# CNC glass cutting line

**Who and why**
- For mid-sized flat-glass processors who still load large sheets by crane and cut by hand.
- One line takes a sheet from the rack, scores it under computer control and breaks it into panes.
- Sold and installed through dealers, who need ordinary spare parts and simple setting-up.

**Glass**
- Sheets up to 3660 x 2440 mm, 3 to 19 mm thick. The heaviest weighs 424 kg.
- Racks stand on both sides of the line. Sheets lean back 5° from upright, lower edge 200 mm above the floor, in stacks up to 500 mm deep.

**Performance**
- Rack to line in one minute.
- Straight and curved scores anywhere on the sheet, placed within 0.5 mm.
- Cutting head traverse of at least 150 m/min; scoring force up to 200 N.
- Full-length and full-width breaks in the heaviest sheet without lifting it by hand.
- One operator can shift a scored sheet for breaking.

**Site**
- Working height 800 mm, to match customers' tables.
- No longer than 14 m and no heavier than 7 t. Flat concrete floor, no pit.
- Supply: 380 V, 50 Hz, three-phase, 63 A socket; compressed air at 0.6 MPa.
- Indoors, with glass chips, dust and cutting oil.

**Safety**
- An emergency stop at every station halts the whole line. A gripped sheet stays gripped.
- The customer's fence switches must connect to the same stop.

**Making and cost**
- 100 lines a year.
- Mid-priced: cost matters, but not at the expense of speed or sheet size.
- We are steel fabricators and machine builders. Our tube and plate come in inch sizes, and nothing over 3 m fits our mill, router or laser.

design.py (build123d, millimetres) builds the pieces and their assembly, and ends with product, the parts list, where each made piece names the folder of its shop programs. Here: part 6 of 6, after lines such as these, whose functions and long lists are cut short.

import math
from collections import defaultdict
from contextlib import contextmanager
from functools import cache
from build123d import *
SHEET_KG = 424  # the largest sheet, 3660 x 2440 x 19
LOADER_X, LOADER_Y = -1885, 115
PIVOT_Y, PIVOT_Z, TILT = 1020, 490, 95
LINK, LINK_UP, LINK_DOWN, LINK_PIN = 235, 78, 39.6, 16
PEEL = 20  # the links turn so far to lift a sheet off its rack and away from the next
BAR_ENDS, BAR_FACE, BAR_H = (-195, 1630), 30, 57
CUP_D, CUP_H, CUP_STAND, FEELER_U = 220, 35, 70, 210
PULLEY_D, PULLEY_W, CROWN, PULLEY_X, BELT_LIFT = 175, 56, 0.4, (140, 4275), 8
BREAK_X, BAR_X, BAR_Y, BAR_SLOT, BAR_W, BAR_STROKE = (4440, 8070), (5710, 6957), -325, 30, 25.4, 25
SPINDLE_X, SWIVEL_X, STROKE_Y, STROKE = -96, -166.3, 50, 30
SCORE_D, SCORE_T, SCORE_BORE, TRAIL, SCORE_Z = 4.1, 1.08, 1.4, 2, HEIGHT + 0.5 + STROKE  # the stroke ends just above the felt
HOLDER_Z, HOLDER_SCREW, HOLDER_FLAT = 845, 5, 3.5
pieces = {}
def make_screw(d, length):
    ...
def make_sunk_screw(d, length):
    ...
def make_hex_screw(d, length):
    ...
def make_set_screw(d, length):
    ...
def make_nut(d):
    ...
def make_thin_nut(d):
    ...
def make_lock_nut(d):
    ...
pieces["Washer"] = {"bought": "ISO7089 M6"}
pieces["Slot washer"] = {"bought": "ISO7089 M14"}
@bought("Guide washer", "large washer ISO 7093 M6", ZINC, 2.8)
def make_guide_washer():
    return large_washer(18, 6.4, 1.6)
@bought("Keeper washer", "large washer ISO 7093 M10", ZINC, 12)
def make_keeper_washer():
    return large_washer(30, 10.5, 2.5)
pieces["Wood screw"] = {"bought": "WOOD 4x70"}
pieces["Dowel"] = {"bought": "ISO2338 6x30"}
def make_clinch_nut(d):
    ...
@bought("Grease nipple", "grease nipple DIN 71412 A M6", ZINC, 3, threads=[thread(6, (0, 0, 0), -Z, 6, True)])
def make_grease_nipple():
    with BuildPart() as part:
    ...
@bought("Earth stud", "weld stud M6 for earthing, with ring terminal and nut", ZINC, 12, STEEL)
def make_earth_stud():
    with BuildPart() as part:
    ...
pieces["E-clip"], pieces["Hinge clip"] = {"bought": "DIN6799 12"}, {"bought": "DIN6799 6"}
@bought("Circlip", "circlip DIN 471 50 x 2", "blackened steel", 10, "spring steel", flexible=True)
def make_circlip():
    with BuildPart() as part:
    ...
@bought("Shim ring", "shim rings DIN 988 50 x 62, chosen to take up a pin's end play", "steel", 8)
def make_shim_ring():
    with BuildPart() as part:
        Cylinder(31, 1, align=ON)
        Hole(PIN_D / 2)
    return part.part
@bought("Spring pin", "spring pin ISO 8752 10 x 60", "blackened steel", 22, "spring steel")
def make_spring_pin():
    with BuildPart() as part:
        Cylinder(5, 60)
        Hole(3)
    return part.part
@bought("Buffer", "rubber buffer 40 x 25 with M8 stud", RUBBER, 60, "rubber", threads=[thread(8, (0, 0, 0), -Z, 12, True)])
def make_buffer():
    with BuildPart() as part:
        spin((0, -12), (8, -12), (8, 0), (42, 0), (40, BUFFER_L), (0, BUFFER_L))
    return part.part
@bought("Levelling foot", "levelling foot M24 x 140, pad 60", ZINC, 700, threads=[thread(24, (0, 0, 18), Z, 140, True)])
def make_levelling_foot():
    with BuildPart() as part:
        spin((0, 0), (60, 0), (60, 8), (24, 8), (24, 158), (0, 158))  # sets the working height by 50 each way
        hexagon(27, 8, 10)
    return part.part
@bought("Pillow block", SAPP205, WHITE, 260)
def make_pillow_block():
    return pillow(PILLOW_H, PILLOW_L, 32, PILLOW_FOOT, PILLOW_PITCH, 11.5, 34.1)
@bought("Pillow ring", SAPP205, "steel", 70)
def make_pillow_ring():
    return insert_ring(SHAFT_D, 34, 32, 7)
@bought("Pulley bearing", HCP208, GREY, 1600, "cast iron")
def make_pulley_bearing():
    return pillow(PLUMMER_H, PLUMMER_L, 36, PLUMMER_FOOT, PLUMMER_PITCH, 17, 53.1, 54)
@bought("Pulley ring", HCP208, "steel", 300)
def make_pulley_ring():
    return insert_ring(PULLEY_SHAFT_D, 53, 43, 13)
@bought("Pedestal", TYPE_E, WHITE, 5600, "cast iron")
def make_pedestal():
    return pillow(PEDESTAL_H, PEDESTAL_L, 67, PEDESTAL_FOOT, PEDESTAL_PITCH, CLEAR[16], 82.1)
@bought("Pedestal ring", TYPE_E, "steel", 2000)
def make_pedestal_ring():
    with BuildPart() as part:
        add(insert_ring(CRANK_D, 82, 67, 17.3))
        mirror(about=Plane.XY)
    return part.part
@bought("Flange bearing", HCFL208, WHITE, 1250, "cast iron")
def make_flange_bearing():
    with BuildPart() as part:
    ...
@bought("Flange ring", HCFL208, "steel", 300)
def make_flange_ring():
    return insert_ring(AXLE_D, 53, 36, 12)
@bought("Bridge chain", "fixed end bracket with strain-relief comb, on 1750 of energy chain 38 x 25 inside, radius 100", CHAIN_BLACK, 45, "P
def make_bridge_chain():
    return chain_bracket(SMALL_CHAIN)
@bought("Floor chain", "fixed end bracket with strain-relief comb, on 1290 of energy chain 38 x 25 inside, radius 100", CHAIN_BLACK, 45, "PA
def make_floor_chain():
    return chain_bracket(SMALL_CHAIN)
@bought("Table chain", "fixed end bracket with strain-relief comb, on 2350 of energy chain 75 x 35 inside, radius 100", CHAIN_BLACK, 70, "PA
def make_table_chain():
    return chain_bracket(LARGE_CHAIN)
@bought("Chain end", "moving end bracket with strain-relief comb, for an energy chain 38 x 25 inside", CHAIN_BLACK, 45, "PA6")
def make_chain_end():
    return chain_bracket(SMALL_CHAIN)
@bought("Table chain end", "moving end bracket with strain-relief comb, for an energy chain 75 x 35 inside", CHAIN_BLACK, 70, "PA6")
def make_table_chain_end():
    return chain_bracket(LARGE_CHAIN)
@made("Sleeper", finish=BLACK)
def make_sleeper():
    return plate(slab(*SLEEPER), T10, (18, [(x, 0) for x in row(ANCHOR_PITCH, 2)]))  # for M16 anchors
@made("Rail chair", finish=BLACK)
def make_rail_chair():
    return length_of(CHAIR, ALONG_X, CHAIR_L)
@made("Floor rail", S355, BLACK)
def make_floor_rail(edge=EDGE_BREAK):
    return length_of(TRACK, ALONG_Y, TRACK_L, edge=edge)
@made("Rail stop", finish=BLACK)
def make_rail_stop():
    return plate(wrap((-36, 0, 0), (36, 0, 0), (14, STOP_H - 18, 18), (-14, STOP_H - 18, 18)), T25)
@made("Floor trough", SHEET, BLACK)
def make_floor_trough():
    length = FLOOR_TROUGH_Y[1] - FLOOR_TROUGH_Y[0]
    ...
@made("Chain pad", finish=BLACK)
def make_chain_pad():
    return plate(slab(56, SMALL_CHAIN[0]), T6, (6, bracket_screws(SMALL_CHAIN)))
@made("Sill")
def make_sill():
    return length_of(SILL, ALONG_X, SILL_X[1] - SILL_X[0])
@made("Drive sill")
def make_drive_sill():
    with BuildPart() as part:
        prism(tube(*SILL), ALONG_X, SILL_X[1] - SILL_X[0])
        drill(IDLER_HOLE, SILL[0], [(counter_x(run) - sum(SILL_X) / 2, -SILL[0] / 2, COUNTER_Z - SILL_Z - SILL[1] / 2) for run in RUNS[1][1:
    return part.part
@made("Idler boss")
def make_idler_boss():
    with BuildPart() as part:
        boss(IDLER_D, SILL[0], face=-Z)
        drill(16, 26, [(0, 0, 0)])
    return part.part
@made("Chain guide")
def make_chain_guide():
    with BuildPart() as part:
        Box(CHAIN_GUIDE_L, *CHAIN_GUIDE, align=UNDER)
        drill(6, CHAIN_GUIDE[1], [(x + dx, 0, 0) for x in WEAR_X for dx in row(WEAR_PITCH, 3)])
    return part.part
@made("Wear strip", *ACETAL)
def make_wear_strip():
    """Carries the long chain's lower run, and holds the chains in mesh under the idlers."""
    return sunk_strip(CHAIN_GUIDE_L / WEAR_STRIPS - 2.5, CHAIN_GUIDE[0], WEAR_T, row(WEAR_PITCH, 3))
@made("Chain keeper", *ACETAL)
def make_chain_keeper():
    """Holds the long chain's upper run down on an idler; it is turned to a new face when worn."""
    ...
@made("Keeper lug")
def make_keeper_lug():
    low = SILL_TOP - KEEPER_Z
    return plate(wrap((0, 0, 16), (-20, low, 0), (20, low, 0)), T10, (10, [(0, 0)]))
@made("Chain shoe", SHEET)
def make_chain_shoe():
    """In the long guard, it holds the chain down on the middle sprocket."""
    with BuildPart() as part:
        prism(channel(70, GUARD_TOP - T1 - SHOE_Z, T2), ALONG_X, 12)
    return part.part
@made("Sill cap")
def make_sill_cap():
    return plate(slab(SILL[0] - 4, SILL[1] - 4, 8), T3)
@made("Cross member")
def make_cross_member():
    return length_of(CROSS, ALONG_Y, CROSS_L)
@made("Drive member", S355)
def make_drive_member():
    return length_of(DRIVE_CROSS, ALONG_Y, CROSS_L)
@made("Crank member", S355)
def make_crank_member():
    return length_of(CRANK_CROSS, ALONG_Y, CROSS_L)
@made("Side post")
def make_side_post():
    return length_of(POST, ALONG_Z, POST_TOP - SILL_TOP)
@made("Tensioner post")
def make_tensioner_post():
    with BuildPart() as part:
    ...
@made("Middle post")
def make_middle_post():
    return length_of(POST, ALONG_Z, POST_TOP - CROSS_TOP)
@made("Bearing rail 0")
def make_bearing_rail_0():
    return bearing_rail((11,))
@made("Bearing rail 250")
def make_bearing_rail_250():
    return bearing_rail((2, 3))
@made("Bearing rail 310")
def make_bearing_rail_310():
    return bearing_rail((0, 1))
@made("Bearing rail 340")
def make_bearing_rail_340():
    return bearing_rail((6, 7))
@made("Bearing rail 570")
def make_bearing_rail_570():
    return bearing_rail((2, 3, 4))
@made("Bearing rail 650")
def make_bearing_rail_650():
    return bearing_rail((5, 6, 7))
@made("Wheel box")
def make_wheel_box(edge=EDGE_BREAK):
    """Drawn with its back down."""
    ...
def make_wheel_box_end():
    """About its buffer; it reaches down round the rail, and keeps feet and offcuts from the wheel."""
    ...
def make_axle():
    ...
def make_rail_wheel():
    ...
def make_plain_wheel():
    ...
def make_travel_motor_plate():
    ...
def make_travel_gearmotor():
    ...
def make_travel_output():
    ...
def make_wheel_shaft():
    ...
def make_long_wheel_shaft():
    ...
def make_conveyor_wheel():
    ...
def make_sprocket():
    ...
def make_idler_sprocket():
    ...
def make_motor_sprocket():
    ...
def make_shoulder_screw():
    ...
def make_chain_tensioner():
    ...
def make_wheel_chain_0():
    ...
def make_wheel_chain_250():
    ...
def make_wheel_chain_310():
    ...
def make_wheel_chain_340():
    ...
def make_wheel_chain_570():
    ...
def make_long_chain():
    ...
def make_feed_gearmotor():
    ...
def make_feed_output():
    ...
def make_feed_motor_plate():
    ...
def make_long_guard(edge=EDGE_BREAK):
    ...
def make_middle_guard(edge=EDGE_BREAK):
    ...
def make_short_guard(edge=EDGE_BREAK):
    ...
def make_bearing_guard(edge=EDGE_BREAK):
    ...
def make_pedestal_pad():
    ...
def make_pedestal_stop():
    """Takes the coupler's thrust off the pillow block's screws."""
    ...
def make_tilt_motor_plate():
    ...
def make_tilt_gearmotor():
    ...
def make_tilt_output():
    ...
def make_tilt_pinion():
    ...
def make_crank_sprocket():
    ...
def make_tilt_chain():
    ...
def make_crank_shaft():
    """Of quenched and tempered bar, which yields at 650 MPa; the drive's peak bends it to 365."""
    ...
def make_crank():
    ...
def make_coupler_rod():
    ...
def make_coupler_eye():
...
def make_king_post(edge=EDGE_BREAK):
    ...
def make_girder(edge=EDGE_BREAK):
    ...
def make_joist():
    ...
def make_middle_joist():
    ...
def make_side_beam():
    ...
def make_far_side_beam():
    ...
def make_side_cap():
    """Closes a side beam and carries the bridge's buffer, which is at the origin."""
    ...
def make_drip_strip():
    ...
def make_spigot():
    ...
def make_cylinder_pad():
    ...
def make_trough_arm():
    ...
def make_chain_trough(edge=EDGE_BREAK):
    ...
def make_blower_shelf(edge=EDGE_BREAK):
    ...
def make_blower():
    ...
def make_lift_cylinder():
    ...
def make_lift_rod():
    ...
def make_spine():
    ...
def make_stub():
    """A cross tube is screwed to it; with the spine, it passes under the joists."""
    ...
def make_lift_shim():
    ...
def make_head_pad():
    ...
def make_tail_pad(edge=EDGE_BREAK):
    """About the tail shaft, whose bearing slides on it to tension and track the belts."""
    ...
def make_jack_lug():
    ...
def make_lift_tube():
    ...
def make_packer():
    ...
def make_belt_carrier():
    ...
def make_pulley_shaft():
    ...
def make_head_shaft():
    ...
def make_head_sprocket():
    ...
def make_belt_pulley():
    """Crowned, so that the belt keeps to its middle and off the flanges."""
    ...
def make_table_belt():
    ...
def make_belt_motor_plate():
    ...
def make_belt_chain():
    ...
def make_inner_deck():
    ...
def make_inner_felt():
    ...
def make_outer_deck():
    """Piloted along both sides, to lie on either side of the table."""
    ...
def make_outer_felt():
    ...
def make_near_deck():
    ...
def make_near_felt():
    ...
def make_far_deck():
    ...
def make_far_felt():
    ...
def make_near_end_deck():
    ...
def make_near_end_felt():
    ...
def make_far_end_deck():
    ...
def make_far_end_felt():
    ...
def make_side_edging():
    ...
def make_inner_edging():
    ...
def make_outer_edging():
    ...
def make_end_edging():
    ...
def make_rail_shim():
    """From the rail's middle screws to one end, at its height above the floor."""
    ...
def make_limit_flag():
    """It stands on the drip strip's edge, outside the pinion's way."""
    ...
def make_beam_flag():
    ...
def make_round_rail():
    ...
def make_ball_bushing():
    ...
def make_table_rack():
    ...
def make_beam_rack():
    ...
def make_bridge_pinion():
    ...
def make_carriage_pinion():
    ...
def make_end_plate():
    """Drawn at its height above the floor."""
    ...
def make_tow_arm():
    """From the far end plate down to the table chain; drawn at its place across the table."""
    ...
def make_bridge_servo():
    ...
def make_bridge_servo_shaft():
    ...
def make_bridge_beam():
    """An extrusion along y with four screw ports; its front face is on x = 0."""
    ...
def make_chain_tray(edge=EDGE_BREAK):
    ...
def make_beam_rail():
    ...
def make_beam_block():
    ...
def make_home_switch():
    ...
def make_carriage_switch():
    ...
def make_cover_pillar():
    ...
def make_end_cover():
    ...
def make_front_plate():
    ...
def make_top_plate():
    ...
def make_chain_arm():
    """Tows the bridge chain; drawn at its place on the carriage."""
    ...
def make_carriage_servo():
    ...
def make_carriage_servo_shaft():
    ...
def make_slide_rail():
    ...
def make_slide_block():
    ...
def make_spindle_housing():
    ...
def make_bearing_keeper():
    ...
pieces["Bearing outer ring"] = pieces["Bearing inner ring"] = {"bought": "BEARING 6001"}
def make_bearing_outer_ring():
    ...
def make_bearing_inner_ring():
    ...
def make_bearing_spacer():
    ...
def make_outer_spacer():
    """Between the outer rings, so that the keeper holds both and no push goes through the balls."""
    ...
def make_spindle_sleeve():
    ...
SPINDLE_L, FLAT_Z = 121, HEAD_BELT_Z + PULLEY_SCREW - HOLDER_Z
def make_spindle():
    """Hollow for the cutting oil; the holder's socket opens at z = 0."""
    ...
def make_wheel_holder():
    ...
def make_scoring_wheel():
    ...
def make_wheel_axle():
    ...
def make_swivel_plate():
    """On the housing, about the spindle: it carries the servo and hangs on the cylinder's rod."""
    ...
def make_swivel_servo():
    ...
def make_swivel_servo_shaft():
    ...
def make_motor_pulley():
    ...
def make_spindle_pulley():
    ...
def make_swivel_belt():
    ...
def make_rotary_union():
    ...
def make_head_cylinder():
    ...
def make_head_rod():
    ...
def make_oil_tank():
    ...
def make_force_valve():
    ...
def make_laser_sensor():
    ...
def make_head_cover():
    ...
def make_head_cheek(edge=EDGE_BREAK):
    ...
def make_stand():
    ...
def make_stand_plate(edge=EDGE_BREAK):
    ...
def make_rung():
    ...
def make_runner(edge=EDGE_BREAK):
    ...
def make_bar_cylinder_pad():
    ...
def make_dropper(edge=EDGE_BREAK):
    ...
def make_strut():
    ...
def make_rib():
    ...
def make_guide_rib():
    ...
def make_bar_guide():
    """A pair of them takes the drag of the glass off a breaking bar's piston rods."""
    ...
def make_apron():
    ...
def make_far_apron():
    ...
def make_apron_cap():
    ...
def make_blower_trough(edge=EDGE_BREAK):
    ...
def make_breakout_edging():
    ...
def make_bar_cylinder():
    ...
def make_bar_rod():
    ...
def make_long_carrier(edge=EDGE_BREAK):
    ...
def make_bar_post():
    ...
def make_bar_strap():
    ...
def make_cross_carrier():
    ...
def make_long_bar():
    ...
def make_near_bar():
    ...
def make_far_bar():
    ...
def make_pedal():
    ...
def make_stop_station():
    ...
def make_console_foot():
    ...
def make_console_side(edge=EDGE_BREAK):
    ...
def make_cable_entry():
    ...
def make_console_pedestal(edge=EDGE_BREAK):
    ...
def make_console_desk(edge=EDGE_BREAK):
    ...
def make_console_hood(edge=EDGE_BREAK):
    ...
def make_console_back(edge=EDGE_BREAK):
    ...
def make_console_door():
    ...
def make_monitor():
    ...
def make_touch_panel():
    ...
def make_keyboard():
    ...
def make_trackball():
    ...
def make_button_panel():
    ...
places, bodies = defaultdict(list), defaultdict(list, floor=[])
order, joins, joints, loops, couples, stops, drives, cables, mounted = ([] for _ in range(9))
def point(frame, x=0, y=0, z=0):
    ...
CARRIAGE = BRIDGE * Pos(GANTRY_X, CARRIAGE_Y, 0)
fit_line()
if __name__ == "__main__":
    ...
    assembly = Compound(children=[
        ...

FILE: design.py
        *[place * make_wheel_box_end() for place in places["Wheel box end"]],  # Wheel box end
        *[place * make_axle() for place in places["Axle"]],  # Axle
        *[place * make_rail_wheel() for place in places["Rail wheel"]],  # Rail wheel
        *[place * make_plain_wheel() for place in places["Plain wheel"]],  # Plain wheel
        *[place * make_travel_motor_plate() for place in places["Travel motor plate"]],  # Travel motor plate
        *[place * make_travel_gearmotor() for place in places["Travel gearmotor"]],  # Travel gearmotor
        *[place * make_travel_output() for place in places["Travel output"]],  # Travel output
        *[place * make_wheel_shaft() for place in places["Wheel shaft"]],  # Wheel shaft
        *[place * make_long_wheel_shaft() for place in places["Long wheel shaft"]],  # Long wheel shaft
        *[place * make_conveyor_wheel() for place in places["Conveyor wheel"]],  # Conveyor wheel
        *[place * make_sprocket() for place in places["Sprocket"]],  # Sprocket
        *[place * make_idler_sprocket() for place in places["Idler sprocket"]],  # Idler sprocket
        *[place * make_motor_sprocket() for place in places["Motor sprocket"]],  # Motor sprocket
        *[place * make_shoulder_screw() for place in places["Shoulder screw"]],  # Shoulder screw
        *[place * make_chain_tensioner() for place in places["Chain tensioner"]],  # Chain tensioner
        *[place * make_wheel_chain_0() for place in places["Wheel chain 0"]],  # Wheel chain 0
        *[place * make_wheel_chain_250() for place in places["Wheel chain 250"]],  # Wheel chain 250
        *[place * make_wheel_chain_310() for place in places["Wheel chain 310"]],  # Wheel chain 310
        *[place * make_wheel_chain_340() for place in places["Wheel chain 340"]],  # Wheel chain 340
        *[place * make_wheel_chain_570() for place in places["Wheel chain 570"]],  # Wheel chain 570
        *[place * make_long_chain() for place in places["Long chain"]],  # Long chain
        *[place * make_feed_gearmotor() for place in places["Feed gearmotor"]],  # Feed gearmotor
        *[place * make_feed_output() for place in places["Feed output"]],  # Feed output
        *[place * make_feed_motor_plate() for place in places["Feed motor plate"]],  # Feed motor plate
        *[place * make_long_guard() for place in places["Long guard"]],  # Long guard
        *[place * make_middle_guard() for place in places["Middle guard"]],  # Middle guard
        *[place * make_short_guard() for place in places["Short guard"]],  # Short guard
        *[place * make_bearing_guard() for place in places["Bearing guard"]],  # Bearing guard
        *[place * make_pedestal_pad() for place in places["Pedestal pad"]],  # Pedestal pad
        *[place * make_pedestal_stop() for place in places["Pedestal stop"]],  # Pedestal stop
        *[place * make_tilt_motor_plate() for place in places["Tilt motor plate"]],  # Tilt motor plate
        *[place * make_tilt_gearmotor() for place in places["Tilt gearmotor"]],  # Tilt gearmotor
        *[place * make_tilt_output() for place in places["Tilt output"]],  # Tilt output
        *[place * make_tilt_pinion() for place in places["Tilt pinion"]],  # Tilt pinion
        *[place * make_crank_sprocket() for place in places["Crank sprocket"]],  # Crank sprocket
        *[place * make_tilt_chain() for place in places["Tilt chain"]],  # Tilt chain
        *[place * make_crank_shaft() for place in places["Crank shaft"]],  # Crank shaft
        *[place * make_crank() for place in places["Crank"]],  # Crank
        *[place * make_coupler_rod() for place in places["Coupler rod"]],  # Coupler rod
        *[place * make_coupler_eye() for place in places["Coupler eye"]],  # Coupler eye
        *[place * make_eye_bush() for place in places["Eye bush"]],  # Eye bush
        *[place * make_hinge_bush() for place in places["Hinge bush"]],  # Hinge bush
        *[place * make_hinge_pin() for place in places["Hinge pin"]],  # Hinge pin
        *[place * make_coupler_pin() for place in places["Coupler pin"]],  # Coupler pin
        *[place * make_crank_pin() for place in places["Crank pin"]],  # Crank pin
        *[place * make_link_pin() for place in places["Link pin"]],  # Link pin
        *[place * make_hinge_bracket() for place in places["Hinge bracket"]],  # Hinge bracket
        *[place * make_tilt_beam() for place in places["Tilt beam"]],  # Tilt beam
        *[place * make_beam_cap() for place in places["Beam cap"]],  # Beam cap
        *[place * make_hinge_lug() for place in places["Hinge lug"]],  # Hinge lug
        *[place * make_lever_plate() for place in places["Lever plate"]],  # Lever plate
        *[place * make_lever_web() for place in places["Lever web"]],  # Lever web
        *[place * make_arm_cheek() for place in places["Arm cheek"]],  # Arm cheek
        *[place * make_arm_back() for place in places["Arm back"]],  # Arm back
        *[place * make_arm_tie() for place in places["Arm tie"]],  # Arm tie
        *[place * make_heel_plate() for place in places["Heel plate"]],  # Heel plate
        *[place * make_shaft_boss() for place in places["Shaft boss"]],  # Shaft boss
        *[place * make_shaft_bush() for place in places["Shaft bush"]],  # Shaft bush
        *[place * make_link_sleeve() for place in places["Link sleeve"]],  # Link sleeve
        *[place * make_lift_shaft() for place in places["Lift shaft"]],  # Lift shaft
        *[place * make_lift_lever() for place in places["Lift lever"]],  # Lift lever
        *[place * make_upper_link() for place in places["Upper link"]],  # Upper link
        *[place * make_lever_hub() for place in places["Lever hub"]],  # Lever hub
        *[place * make_lift_motor_plate() for place in places["Lift motor plate"]],  # Lift motor plate
        *[place * make_lift_gearmotor() for place in places["Lift gearmotor"]],  # Lift gearmotor
        *[place * make_lift_output() for place in places["Lift output"]],  # Lift output
        *[place * make_cup_bar() for place in places["Cup bar"]],  # Cup bar
        *[place * make_cup_stem() for place in places["Cup stem"]],  # Cup stem
        *[place * make_suction_cup() for place in places["Suction cup"]],  # Suction cup
        *[place * make_feeler() for place in places["Feeler"]],  # Feeler
        *[place * make_vacuum_shelf() for place in places["Vacuum shelf"]],  # Vacuum shelf
        *[place * make_vacuum_pump() for place in places["Vacuum pump"]],  # Vacuum pump
        *[place * make_vacuum_tank() for place in places["Vacuum tank"]],  # Vacuum tank
        *[place * make_valve_block() for place in places["Valve block"]],  # Valve block
        *[place * make_shelf_hanger() for place in places["Shelf hanger"]],  # Shelf hanger
        *[place * make_shelf_arm() for place in places["Shelf arm"]],  # Shelf arm
        *[place * make_shelf_bar() for place in places["Shelf bar"]],  # Shelf bar
        *[place * make_cabinet_shell() for place in places["Cabinet shell"]],  # Cabinet shell
        *[place * make_lifting_eye() for place in places["Lifting eye"]],  # Lifting eye
        *[place * make_cable_gland() for place in places["Cable gland"]],  # Cable gland
        *[place * make_gland_nut() for place in places["Gland nut"]],  # Gland nut
        *[place * make_supply_gland() for place in places["Supply gland"]],  # Supply gland
        *[place * make_supply_gland_nut() for place in places["Supply gland nut"]],  # Supply gland nut
        *[place * make_grommet() for place in places["Grommet"]],  # Grommet
        *[place * make_beam_grommet() for place in places["Beam grommet"]],  # Beam grommet
        *[place * make_far_end_wall() for place in places["Far end wall"]],  # Far end wall
        *[place * make_near_end_wall() for place in places["Near end wall"]],  # Near end wall
        *[place * make_cabinet_front() for place in places["Cabinet front"]],  # Cabinet front
        *[place * make_lamp_door() for place in places["Lamp door"]],  # Lamp door
        *[place * make_switch_door() for place in places["Switch door"]],  # Switch door
        *[place * make_hinge_post() for place in places["Hinge post"]],  # Hinge post
        *[place * make_hinge_cap() for place in places["Hinge cap"]],  # Hinge cap
        *[place * make_lock_body() for place in places["Lock body"]],  # Lock body
        *[place * make_lock_cam() for place in places["Lock cam"]],  # Lock cam
        *[place * make_pilot_lamp() for place in places["Pilot lamp"]],  # Pilot lamp
        *[place * make_stop_button() for place in places["Stop button"]],  # Stop button
        *[place * make_main_switch() for place in places["Main switch"]],  # Main switch
        *[place * make_supply_switch() for place in places["Supply switch"]],  # Supply switch
        *[place * make_signal_tower() for place in places["Signal tower"]],  # Signal tower
        *[place * make_mains_plug() for place in places["Mains plug"]],  # Mains plug
        *[place * make_air_plug() for place in places["Air plug"]],  # Air plug
        *[place * make_filter_fan() for place in places["Filter fan"]],  # Filter fan
        *[place * make_air_unit() for place in places["Air unit"]],  # Air unit
        *[place * make_dump_valve() for place in places["Dump valve"]],  # Dump valve
        *[place * make_mounting_plate() for place in places["Mounting plate"]],  # Mounting plate
        *[place * make_din_rail() for place in places["DIN rail"]],  # DIN rail
        *[place * make_breakers() for place in places["Breakers"]],  # Breakers
        *[place * make_contactors() for place in places["Contactors"]],  # Contactors
        *[place * make_starters() for place in places["Starters"]],  # Starters
        *[place * make_power_supply() for place in places["Power supply"]],  # Power supply
        *[place * make_safety_relay() for place in places["Safety relay"]],  # Safety relay
        *[place * make_controller() for place in places["Controller"]],  # Controller
        *[place * make_terminals() for place in places["Terminals"]],  # Terminals
        *[place * make_inverter() for place in places["Inverter"]],  # Inverter
        *[place * make_servo_drive() for place in places["Servo drive"]],  # Servo drive
        *[place * make_swivel_drive() for place in places["Swivel drive"]],  # Swivel drive
        *[place * make_braking_resistor() for place in places["Braking resistor"]],  # Braking resistor
        *[place * make_leg() for place in places["Leg"]],  # Leg
        *[place * make_foot_plate() for place in places["Foot plate"]],  # Foot plate
        *[place * make_long_brace() for place in places["Long brace"]],  # Long brace
        *[place * make_cross_brace() for place in places["Cross brace"]],  # Cross brace
        *[place * make_cross_tie() for place in places["Cross tie"]],  # Cross tie
        *[place * make_king_post() for place in places["King post"]],  # King post
        *[place * make_girder() for place in places["Girder"]],  # Girder
        *[place * make_joist() for place in places["Joist"]],  # Joist
        *[place * make_middle_joist() for place in places["Middle joist"]],  # Middle joist
        *[place * make_side_beam() for place in places["Side beam"]],  # Side beam
        *[place * make_far_side_beam() for place in places["Far side beam"]],  # Far side beam
        *[place * make_side_cap() for place in places["Side cap"]],  # Side cap
        *[place * make_drip_strip() for place in places["Drip strip"]],  # Drip strip
        *[place * make_spigot() for place in places["Spigot"]],  # Spigot
        *[place * make_cylinder_pad() for place in places["Cylinder pad"]],  # Cylinder pad
        *[place * make_trough_arm() for place in places["Trough arm"]],  # Trough arm
        *[place * make_chain_trough() for place in places["Chain trough"]],  # Chain trough
        *[place * make_blower_shelf() for place in places["Blower shelf"]],  # Blower shelf
        *[place * make_blower() for place in places["Blower"]],  # Blower
        *[place * make_lift_cylinder() for place in places["Lift cylinder"]],  # Lift cylinder
        *[place * make_lift_rod() for place in places["Lift rod"]],  # Lift rod
        *[place * make_spine() for place in places["Spine"]],  # Spine
        *[place * make_stub() for place in places["Stub"]],  # Stub
        *[place * make_lift_shim() for place in places["Lift shim"]],  # Lift shim
        *[place * make_head_pad() for place in places["Head pad"]],  # Head pad
        *[place * make_tail_pad() for place in places["Tail pad"]],  # Tail pad
        *[place * make_jack_lug() for place in places["Jack lug"]],  # Jack lug
        *[place * make_lift_tube() for place in places["Lift tube"]],  # Lift tube
        *[place * make_packer() for place in places["Packer"]],  # Packer
        *[place * make_belt_carrier() for place in places["Belt carrier"]],  # Belt carrier
        *[place * make_pulley_shaft() for place in places["Pulley shaft"]],  # Pulley shaft
        *[place * make_head_shaft() for place in places["Head shaft"]],  # Head shaft
        *[place * make_head_sprocket() for place in places["Head sprocket"]],  # Head sprocket
        *[place * make_belt_pulley() for place in places["Belt pulley"]],  # Belt pulley
        *[place * make_table_belt() for place in places["Table belt"]],  # Table belt
        *[place * make_belt_motor_plate() for place in places["Belt motor plate"]],  # Belt motor plate

        *[place * make_belt_chain() for place in places["Belt chain"]],  # Belt chain
        *[place * make_inner_deck() for place in places["Inner deck"]],  # Inner deck
        *[place * make_inner_felt() for place in places["Inner felt"]],  # Inner felt
        *[place * make_outer_deck() for place in places["Outer deck"]],  # Outer deck
        *[place * make_outer_felt() for place in places["Outer felt"]],  # Outer felt
        *[place * make_near_deck() for place in places["Near deck"]],  # Near deck
        *[place * make_near_felt() for place in places["Near felt"]],  # Near felt
        *[place * make_far_deck() for place in places["Far deck"]],  # Far deck
        *[place * make_far_felt() for place in places["Far felt"]],  # Far felt
        *[place * make_near_end_deck() for place in places["Near end deck"]],  # Near end deck
        *[place * make_near_end_felt() for place in places["Near end felt"]],  # Near end felt
        *[place * make_far_end_deck() for place in places["Far end deck"]],  # Far end deck
        *[place * make_far_end_felt() for place in places["Far end felt"]],  # Far end felt
        *[place * make_side_edging() for place in places["Side edging"]],  # Side edging
        *[place * make_inner_edging() for place in places["Inner edging"]],  # Inner edging
        *[place * make_outer_edging() for place in places["Outer edging"]],  # Outer edging
        *[place * make_end_edging() for place in places["End edging"]],  # End edging
        *[place * make_rail_shim() for place in places["Rail shim"]],  # Rail shim
        *[place * make_limit_flag() for place in places["Limit flag"]],  # Limit flag
        *[place * make_beam_flag() for place in places["Beam flag"]],  # Beam flag
        *[place * make_round_rail() for place in places["Round rail"]],  # Round rail
        *[place * make_ball_bushing() for place in places["Ball bushing"]],  # Ball bushing
        *[place * make_table_rack() for place in places["Table rack"]],  # Table rack
        *[place * make_beam_rack() for place in places["Beam rack"]],  # Beam rack
        *[place * make_bridge_pinion() for place in places["Bridge pinion"]],  # Bridge pinion
        *[place * make_carriage_pinion() for place in places["Carriage pinion"]],  # Carriage pinion
        *[place * make_end_plate() for place in places["End plate"]],  # End plate
        *[place * make_tow_arm() for place in places["Tow arm"]],  # Tow arm
        *[place * make_bridge_servo() for place in places["Bridge servo"]],  # Bridge servo
        *[place * make_bridge_servo_shaft() for place in places["Bridge servo shaft"]],  # Bridge servo shaft
        *[place * make_bridge_beam() for place in places["Bridge beam"]],  # Bridge beam
        *[place * make_chain_tray() for place in places["Chain tray"]],  # Chain tray
        *[place * make_beam_rail() for place in places["Beam rail"]],  # Beam rail
        *[place * make_beam_block() for place in places["Beam block"]],  # Beam block
        *[place * make_home_switch() for place in places["Home switch"]],  # Home switch
        *[place * make_carriage_switch() for place in places["Carriage switch"]],  # Carriage switch
        *[place * make_cover_pillar() for place in places["Cover pillar"]],  # Cover pillar
        *[place * make_end_cover() for place in places["End cover"]],  # End cover
        *[place * make_front_plate() for place in places["Front plate"]],  # Front plate
        *[place * make_top_plate() for place in places["Top plate"]],  # Top plate
        *[place * make_chain_arm() for place in places["Chain arm"]],  # Chain arm
        *[place * make_carriage_servo() for place in places["Carriage servo"]],  # Carriage servo
        *[place * make_carriage_servo_shaft() for place in places["Carriage servo shaft"]],  # Carriage servo shaft
        *[place * make_slide_rail() for place in places["Slide rail"]],  # Slide rail
        *[place * make_slide_block() for place in places["Slide block"]],  # Slide block
        *[place * make_spindle_housing() for place in places["Spindle housing"]],  # Spindle housing
        *[place * make_bearing_keeper() for place in places["Bearing keeper"]],  # Bearing keeper
        *[place * make_bearing_outer_ring() for place in places["Bearing outer ring"]],  # Bearing outer ring
        *[place * make_bearing_inner_ring() for place in places["Bearing inner ring"]],  # Bearing inner ring
        *[place * make_bearing_spacer() for place in places["Bearing spacer"]],  # Bearing spacer
        *[place * make_outer_spacer() for place in places["Outer spacer"]],  # Outer spacer
        *[place * make_spindle_sleeve() for place in places["Spindle sleeve"]],  # Spindle sleeve
        *[place * make_spindle() for place in places["Spindle"]],  # Spindle
        *[place * make_wheel_holder() for place in places["Wheel holder"]],  # Wheel holder
        *[place * make_scoring_wheel() for place in places["Scoring wheel"]],  # Scoring wheel
        *[place * make_wheel_axle() for place in places["Wheel axle"]],  # Wheel axle
        *[place * make_swivel_plate() for place in places["Swivel plate"]],  # Swivel plate
        *[place * make_swivel_servo() for place in places["Swivel servo"]],  # Swivel servo
        *[place * make_swivel_servo_shaft() for place in places["Swivel servo shaft"]],  # Swivel servo shaft
        *[place * make_motor_pulley() for place in places["Motor pulley"]],  # Motor pulley
        *[place * make_spindle_pulley() for place in places["Spindle pulley"]],  # Spindle pulley
        *[place * make_swivel_belt() for place in places["Swivel belt"]],  # Swivel belt
        *[place * make_rotary_union() for place in places["Rotary union"]],  # Rotary union
        *[place * make_head_cylinder() for place in places["Head cylinder"]],  # Head cylinder
        *[place * make_head_rod() for place in places["Head rod"]],  # Head rod
        *[place * make_oil_tank() for place in places["Oil tank"]],  # Oil tank
        *[place * make_force_valve() for place in places["Force valve"]],  # Force valve
        *[place * make_laser_sensor() for place in places["Laser sensor"]],  # Laser sensor
        *[place * make_head_cover() for place in places["Head cover"]],  # Head cover
        *[place * make_head_cheek() for place in places["Head cheek"]],  # Head cheek
        *[place * make_stand() for place in places["Stand"]],  # Stand
        *[place * make_stand_plate() for place in places["Stand plate"]],  # Stand plate
        *[place * make_rung() for place in places["Rung"]],  # Rung
        *[place * make_runner() for place in places["Runner"]],  # Runner
        *[place * make_bar_cylinder_pad() for place in places["Bar cylinder pad"]],  # Bar cylinder pad
        *[place * make_dropper() for place in places["Dropper"]],  # Dropper
        *[place * make_strut() for place in places["Strut"]],  # Strut
        *[place * make_rib() for place in places["Rib"]],  # Rib
        *[place * make_guide_rib() for place in places["Guide rib"]],  # Guide rib
        *[place * make_bar_guide() for place in places["Bar guide"]],  # Bar guide
        *[place * make_apron() for place in places["Apron"]],  # Apron
        *[place * make_far_apron() for place in places["Far apron"]],  # Far apron
        *[place * make_apron_cap() for place in places["Apron cap"]],  # Apron cap
        *[place * make_blower_trough() for place in places["Blower trough"]],  # Blower trough
        *[place * make_breakout_edging() for place in places["Breakout edging"]],  # Breakout edging
        *[place * make_bar_cylinder() for place in places["Bar cylinder"]],  # Bar cylinder
        *[place * make_bar_rod() for place in places["Bar rod"]],  # Bar rod
        *[place * make_long_carrier() for place in places["Long carrier"]],  # Long carrier
        *[place * make_bar_post() for place in places["Bar post"]],  # Bar post
        *[place * make_bar_strap() for place in places["Bar strap"]],  # Bar strap
        *[place * make_cross_carrier() for place in places["Cross carrier"]],  # Cross carrier
        *[place * make_long_bar() for place in places["Long bar"]],  # Long bar
        *[place * make_near_bar() for place in places["Near bar"]],  # Near bar
        *[place * make_far_bar() for place in places["Far bar"]],  # Far bar
        *[place * make_pedal() for place in places["Pedal"]],  # Pedal
        *[place * make_stop_station() for place in places["Stop station"]],  # Stop station
        *[place * make_console_foot() for place in places["Console foot"]],  # Console foot
        *[place * make_console_side() for place in places["Console side"]],  # Console side
        *[place * make_cable_entry() for place in places["Cable entry"]],  # Cable entry
        *[place * make_console_pedestal() for place in places["Console pedestal"]],  # Console pedestal
        *[place * make_console_desk() for place in places["Console desk"]],  # Console desk
        *[place * make_console_hood() for place in places["Console hood"]],  # Console hood
        *[place * make_console_back() for place in places["Console back"]],  # Console back
        *[place * make_console_door() for place in places["Console door"]],  # Console door
        *[place * make_monitor() for place in places["Monitor"]],  # Monitor
        *[place * make_touch_panel() for place in places["Touch panel"]],  # Touch panel
        *[place * make_keyboard() for place in places["Keyboard"]],  # Keyboard
        *[place * make_trackball() for place in places["Trackball"]],  # Trackball
        *[place * make_button_panel() for place in places["Button panel"]],  # Button panel
        *[place * make_screw(4, 10) for place in places["Screw M4x10"]],  # Screw M4x10
        *[place * make_screw(4, 12) for place in places["Screw M4x12"]],  # Screw M4x12
        *[place * make_screw(4, 20) for place in places["Screw M4x20"]],  # Screw M4x20
        *[place * make_screw(4, 55) for place in places["Screw M4x55"]],  # Screw M4x55
        *[place * make_screw(5, 10) for place in places["Screw M5x10"]],  # Screw M5x10
        *[place * make_screw(5, 12) for place in places["Screw M5x12"]],  # Screw M5x12
        *[place * make_screw(5, 18) for place in places["Screw M5x18"]],  # Screw M5x18
        *[place * make_screw(5, 20) for place in places["Screw M5x20"]],  # Screw M5x20
        *[place * make_screw(5, 70) for place in places["Screw M5x70"]],  # Screw M5x70
        *[place * make_screw(6, 8) for place in places["Screw M6x8"]],  # Screw M6x8
        *[place * make_screw(6, 12) for place in places["Screw M6x12"]],  # Screw M6x12
        *[place * make_screw(6, 16) for place in places["Screw M6x16"]],  # Screw M6x16
        *[place * make_screw(6, 20) for place in places["Screw M6x20"]],  # Screw M6x20
        *[place * make_screw(6, 25) for place in places["Screw M6x25"]],  # Screw M6x25
        *[place * make_screw(6, 60) for place in places["Screw M6x60"]],  # Screw M6x60
        *[place * make_screw(6, 65) for place in places["Screw M6x65"]],  # Screw M6x65
        *[place * make_screw(8, 16) for place in places["Screw M8x16"]],  # Screw M8x16
        *[place * make_screw(8, 20) for place in places["Screw M8x20"]],  # Screw M8x20
        *[place * make_screw(8, 25) for place in places["Screw M8x25"]],  # Screw M8x25
        *[place * make_screw(8, 30) for place in places["Screw M8x30"]],  # Screw M8x30
        *[place * make_screw(8, 35) for place in places["Screw M8x35"]],  # Screw M8x35
        *[place * make_screw(8, 90) for place in places["Screw M8x90"]],  # Screw M8x90
        *[place * make_screw(10, 20) for place in places["Screw M10x20"]],  # Screw M10x20
        *[place * make_screw(10, 25) for place in places["Screw M10x25"]],  # Screw M10x25
        *[place * make_screw(10, 80) for place in places["Screw M10x80"]],  # Screw M10x80
        *[place * make_screw(12, 20) for place in places["Screw M12x20"]],  # Screw M12x20
        *[place * make_screw(12, 60) for place in places["Screw M12x60"]],  # Screw M12x60
        *[place * make_screw(14, 35) for place in places["Screw M14x35"]],  # Screw M14x35
        *[place * make_screw(14, 40) for place in places["Screw M14x40"]],  # Screw M14x40
        *[place * make_screw(14, 60) for place in places["Screw M14x60"]],  # Screw M14x60
        *[place * make_screw(16, 45) for place in places["Screw M16x45"]],  # Screw M16x45
        *[place * make_screw(16, 65) for place in places["Screw M16x65"]],  # Screw M16x65
        *[place * make_sunk_screw(6, 12) for place in places["Sunk screw M6x12"]],  # Sunk screw M6x12
        *[place * make_sunk_screw(6, 16) for place in places["Sunk screw M6x16"]],  # Sunk screw M6x16
        *[place * make_sunk_screw(6, 25) for place in places["Sunk screw M6x25"]],  # Sunk screw M6x25
        *[place * make_sunk_screw(6, 35) for place in places["Sunk screw M6x35"]],  # Sunk screw M6x35
        *[place * make_sunk_screw(6, 65) for place in places["Sunk screw M6x65"]],  # Sunk screw M6x65
        *[place * make_hex_screw(12, 120) for place in places["Hex screw M12x120"]],  # Hex screw M12x120
        *[place * make_set_screw(3, 3) for place in places["Set screw M3x3"]],  # Set screw M3x3
        *[place * make_set_screw(4, 5) for place in places["Set screw M4x5"]],  # Set screw M4x5
        *[place * make_set_screw(8, 10) for place in places["Set screw M8x10"]],  # Set screw M8x10
        *[place * make_set_screw(10, 20) for place in places["Set screw M10x20"]],  # Set screw M10x20
        *[place * make_nut(12) for place in places["Nut M12"]],  # Nut M12
        *[place * make_nut(20) for place in places["Nut M20"]],  # Nut M20
        *[place * make_thin_nut(24) for place in places["Thin nut M24"]],  # Thin nut M24
        *[place * make_lock_nut(6) for place in places["Lock nut M6"]],  # Lock nut M6
        *[place * make_lock_nut(8) for place in places["Lock nut M8"]],  # Lock nut M8
        *[place * make_lock_nut(14) for place in places["Lock nut M14"]],  # Lock nut M14
        *[place * make_clinch_nut(4) for place in places["Clinch nut M4"]],  # Clinch nut M4
        *[place * make_clinch_nut(5) for place in places["Clinch nut M5"]],  # Clinch nut M5
    ])

    product = {
        "name": "CNC glass cutting line",
        "yearly": 100,

        "pieces": pieces,
        "bodies": dict(bodies),
        "joins": joins,
        "joints": joints,
        "stops": stops,
        "loops": loops,
        "couples": couples,
        "drives": drives,
        "tools": [{"on": "Wheel holder-1", "at": point(CARRIAGE, SPINDLE_X + TRAIL, 0, SCORE_Z), "payload_kg": 0}]
        + [{"on": f"Cup bar-{n}", "at": point(place, 0, 900, BAR_FACE + CUP_STAND + CUP_H), "payload_kg": SHEET_KG / 4} for n, place in enumerate(places["Cup bar"], 1)],
        # Rails: 380 V three-phase from a socket fused at 63 A, by plug and 20 mm cable to the console's main switch and breakers; one of 32 A feeds the loader's
        #   main switch through the floor chain. 24 V 10 A from a power supply in the console and another in the cabinet.
        #   Air at 0.6 MPa by a quick coupling; vacuum at -80 kPa from the loader's pump.
        # Cabinet: inverters for travel (3.6 A) and both tilts (5 A each) with their brakes and encoders (12 mm), and for the wheels (2.7 A, 10 mm);
        #   a braking resistor on each tilt inverter takes the 3 kJ of a lowered sheet (7 mm);
        #   starters for both lift motors with their brakes (reversing, 2 A, 9 mm) and, ahead of the safety contactors, the pump (2 A, 8 mm);
        #   each lift's encoder goes to a counter input, and its end cams break its starter's coils (6 mm);
        #   controller outputs for the valves (8 mm), inputs for the feelers (6 and 4 mm).
        # Console: 380 V servo drives for both bridge motors (5 A, 15 peak; 10 mm power and brake, 7 mm encoder) and the carriage (3 A, 9 peak; 9 and 6 mm),
        #   and a 220 V drive between one phase and neutral for the swivel (1 A; 7 mm), through the two energy chains, with force valve, laser and limit switches;
        #   an inverter for the belts (2.7 A, 10 mm); starters for the blowers (6 A, 12 mm); outputs for the cylinders' valves, inputs for the pedals (7 mm).
        # Stop: the buttons on console, cabinet and breakout table (7 mm) lie in series in both channels of both safety relays, which the link cable (10 mm) joins.
        #   At once every drive brakes its motor at peak torque (the bridge stands in 0.18 s and 270 mm), the lifts' starters drop, and the dump valve (6 mm)
        #   vents bars, belt lift and head. After 0.5 s the contactors drop, the drives lose torque and the brakes close. The vacuum stays.
        #   If the mains fail, the spring-applied brakes alone stop bridge and carriage within 0.5 m.
        #   The site's fence switches and light curtains, which shut off the loader and the bridge's aisles, go into the same loop at the console's terminals.
        "cables": cables,
        "order": order,
        "tolerances": {"together": [["Bridge beam", "End plate"]]},
        "mounted": mounted,
        "stands": False,  # rails and console are anchored
        "show": [  # the controller sinks the idle cup bars before the other arms come down, and tilts no arms whose bars are sunk further than PEEL
            {"move": {"travel": -600, "far tilt": 0, "far lift": LINK_DOWN - LINK_UP, "near tilt": 0, "near lift": 0}, "seconds": 0.8},
            {"move": {"near tilt": 0, "near lift": -PEEL}, "seconds": 0.3},
            {"move": {"travel": -LOADER_Y, "near tilt": 0, "near lift": -PEEL}, "seconds": 0.6},
            {"move": {"near tilt": -TILT, "near lift": -PEEL, "bridge": -3400}, "seconds": 1.4},
            {"move": {"near tilt": -TILT, "near lift": LINK_DOWN - LINK_UP, "belt lift": BELT_LIFT, "carriage": -300}, "seconds": 0.4},
            {"move": {"loader wheels": 720, "table belts": 600, "swivel": 90}, "seconds": 0.8, "steady": True},
            {"move": {"belt lift": 0, "stroke": -STROKE}, "seconds": 0.2},
            {"move": {"carriage": -2500}, "seconds": 0.8},
            {"move": {"swivel": 180}, "seconds": 0.1},
            {"move": {"bridge": -300}, "seconds": 1.1},
            {"move": {"stroke": 0, "cross bar 1": BAR_STROKE}, "seconds": 0.3},
            {"move": {"cross bar 1": 0, "cross bar 2": BAR_STROKE}, "seconds": 0.3},
            {"move": {"cross bar 2": 0, "long bar": BAR_STROKE}, "seconds": 0.3},
        ],
        "spec": {
            "grams": 5_900_000,
            "volts": 380,
            "watts": 20_000,  # all motors of the three stations together
            "loads": [{"on": "Wheel holder-1", "newtons": 200, "way": [0, 0, 1]}, {"on": "Cup bar-5", "newtons": SHEET_KG * 9.81 / 4, "way": [0, 0, -1]}],
            "flows": [{"of": "oil", "bar": 0.5, "bore": 1, "in": point(CARRIAGE, SPINDLE_X, 0, HOLDER_Z + SPINDLE_L + 24), "out": point(CARRIAGE, SPINDLE_X, 0, HOLDER_Z - 6)}],
        },
    }
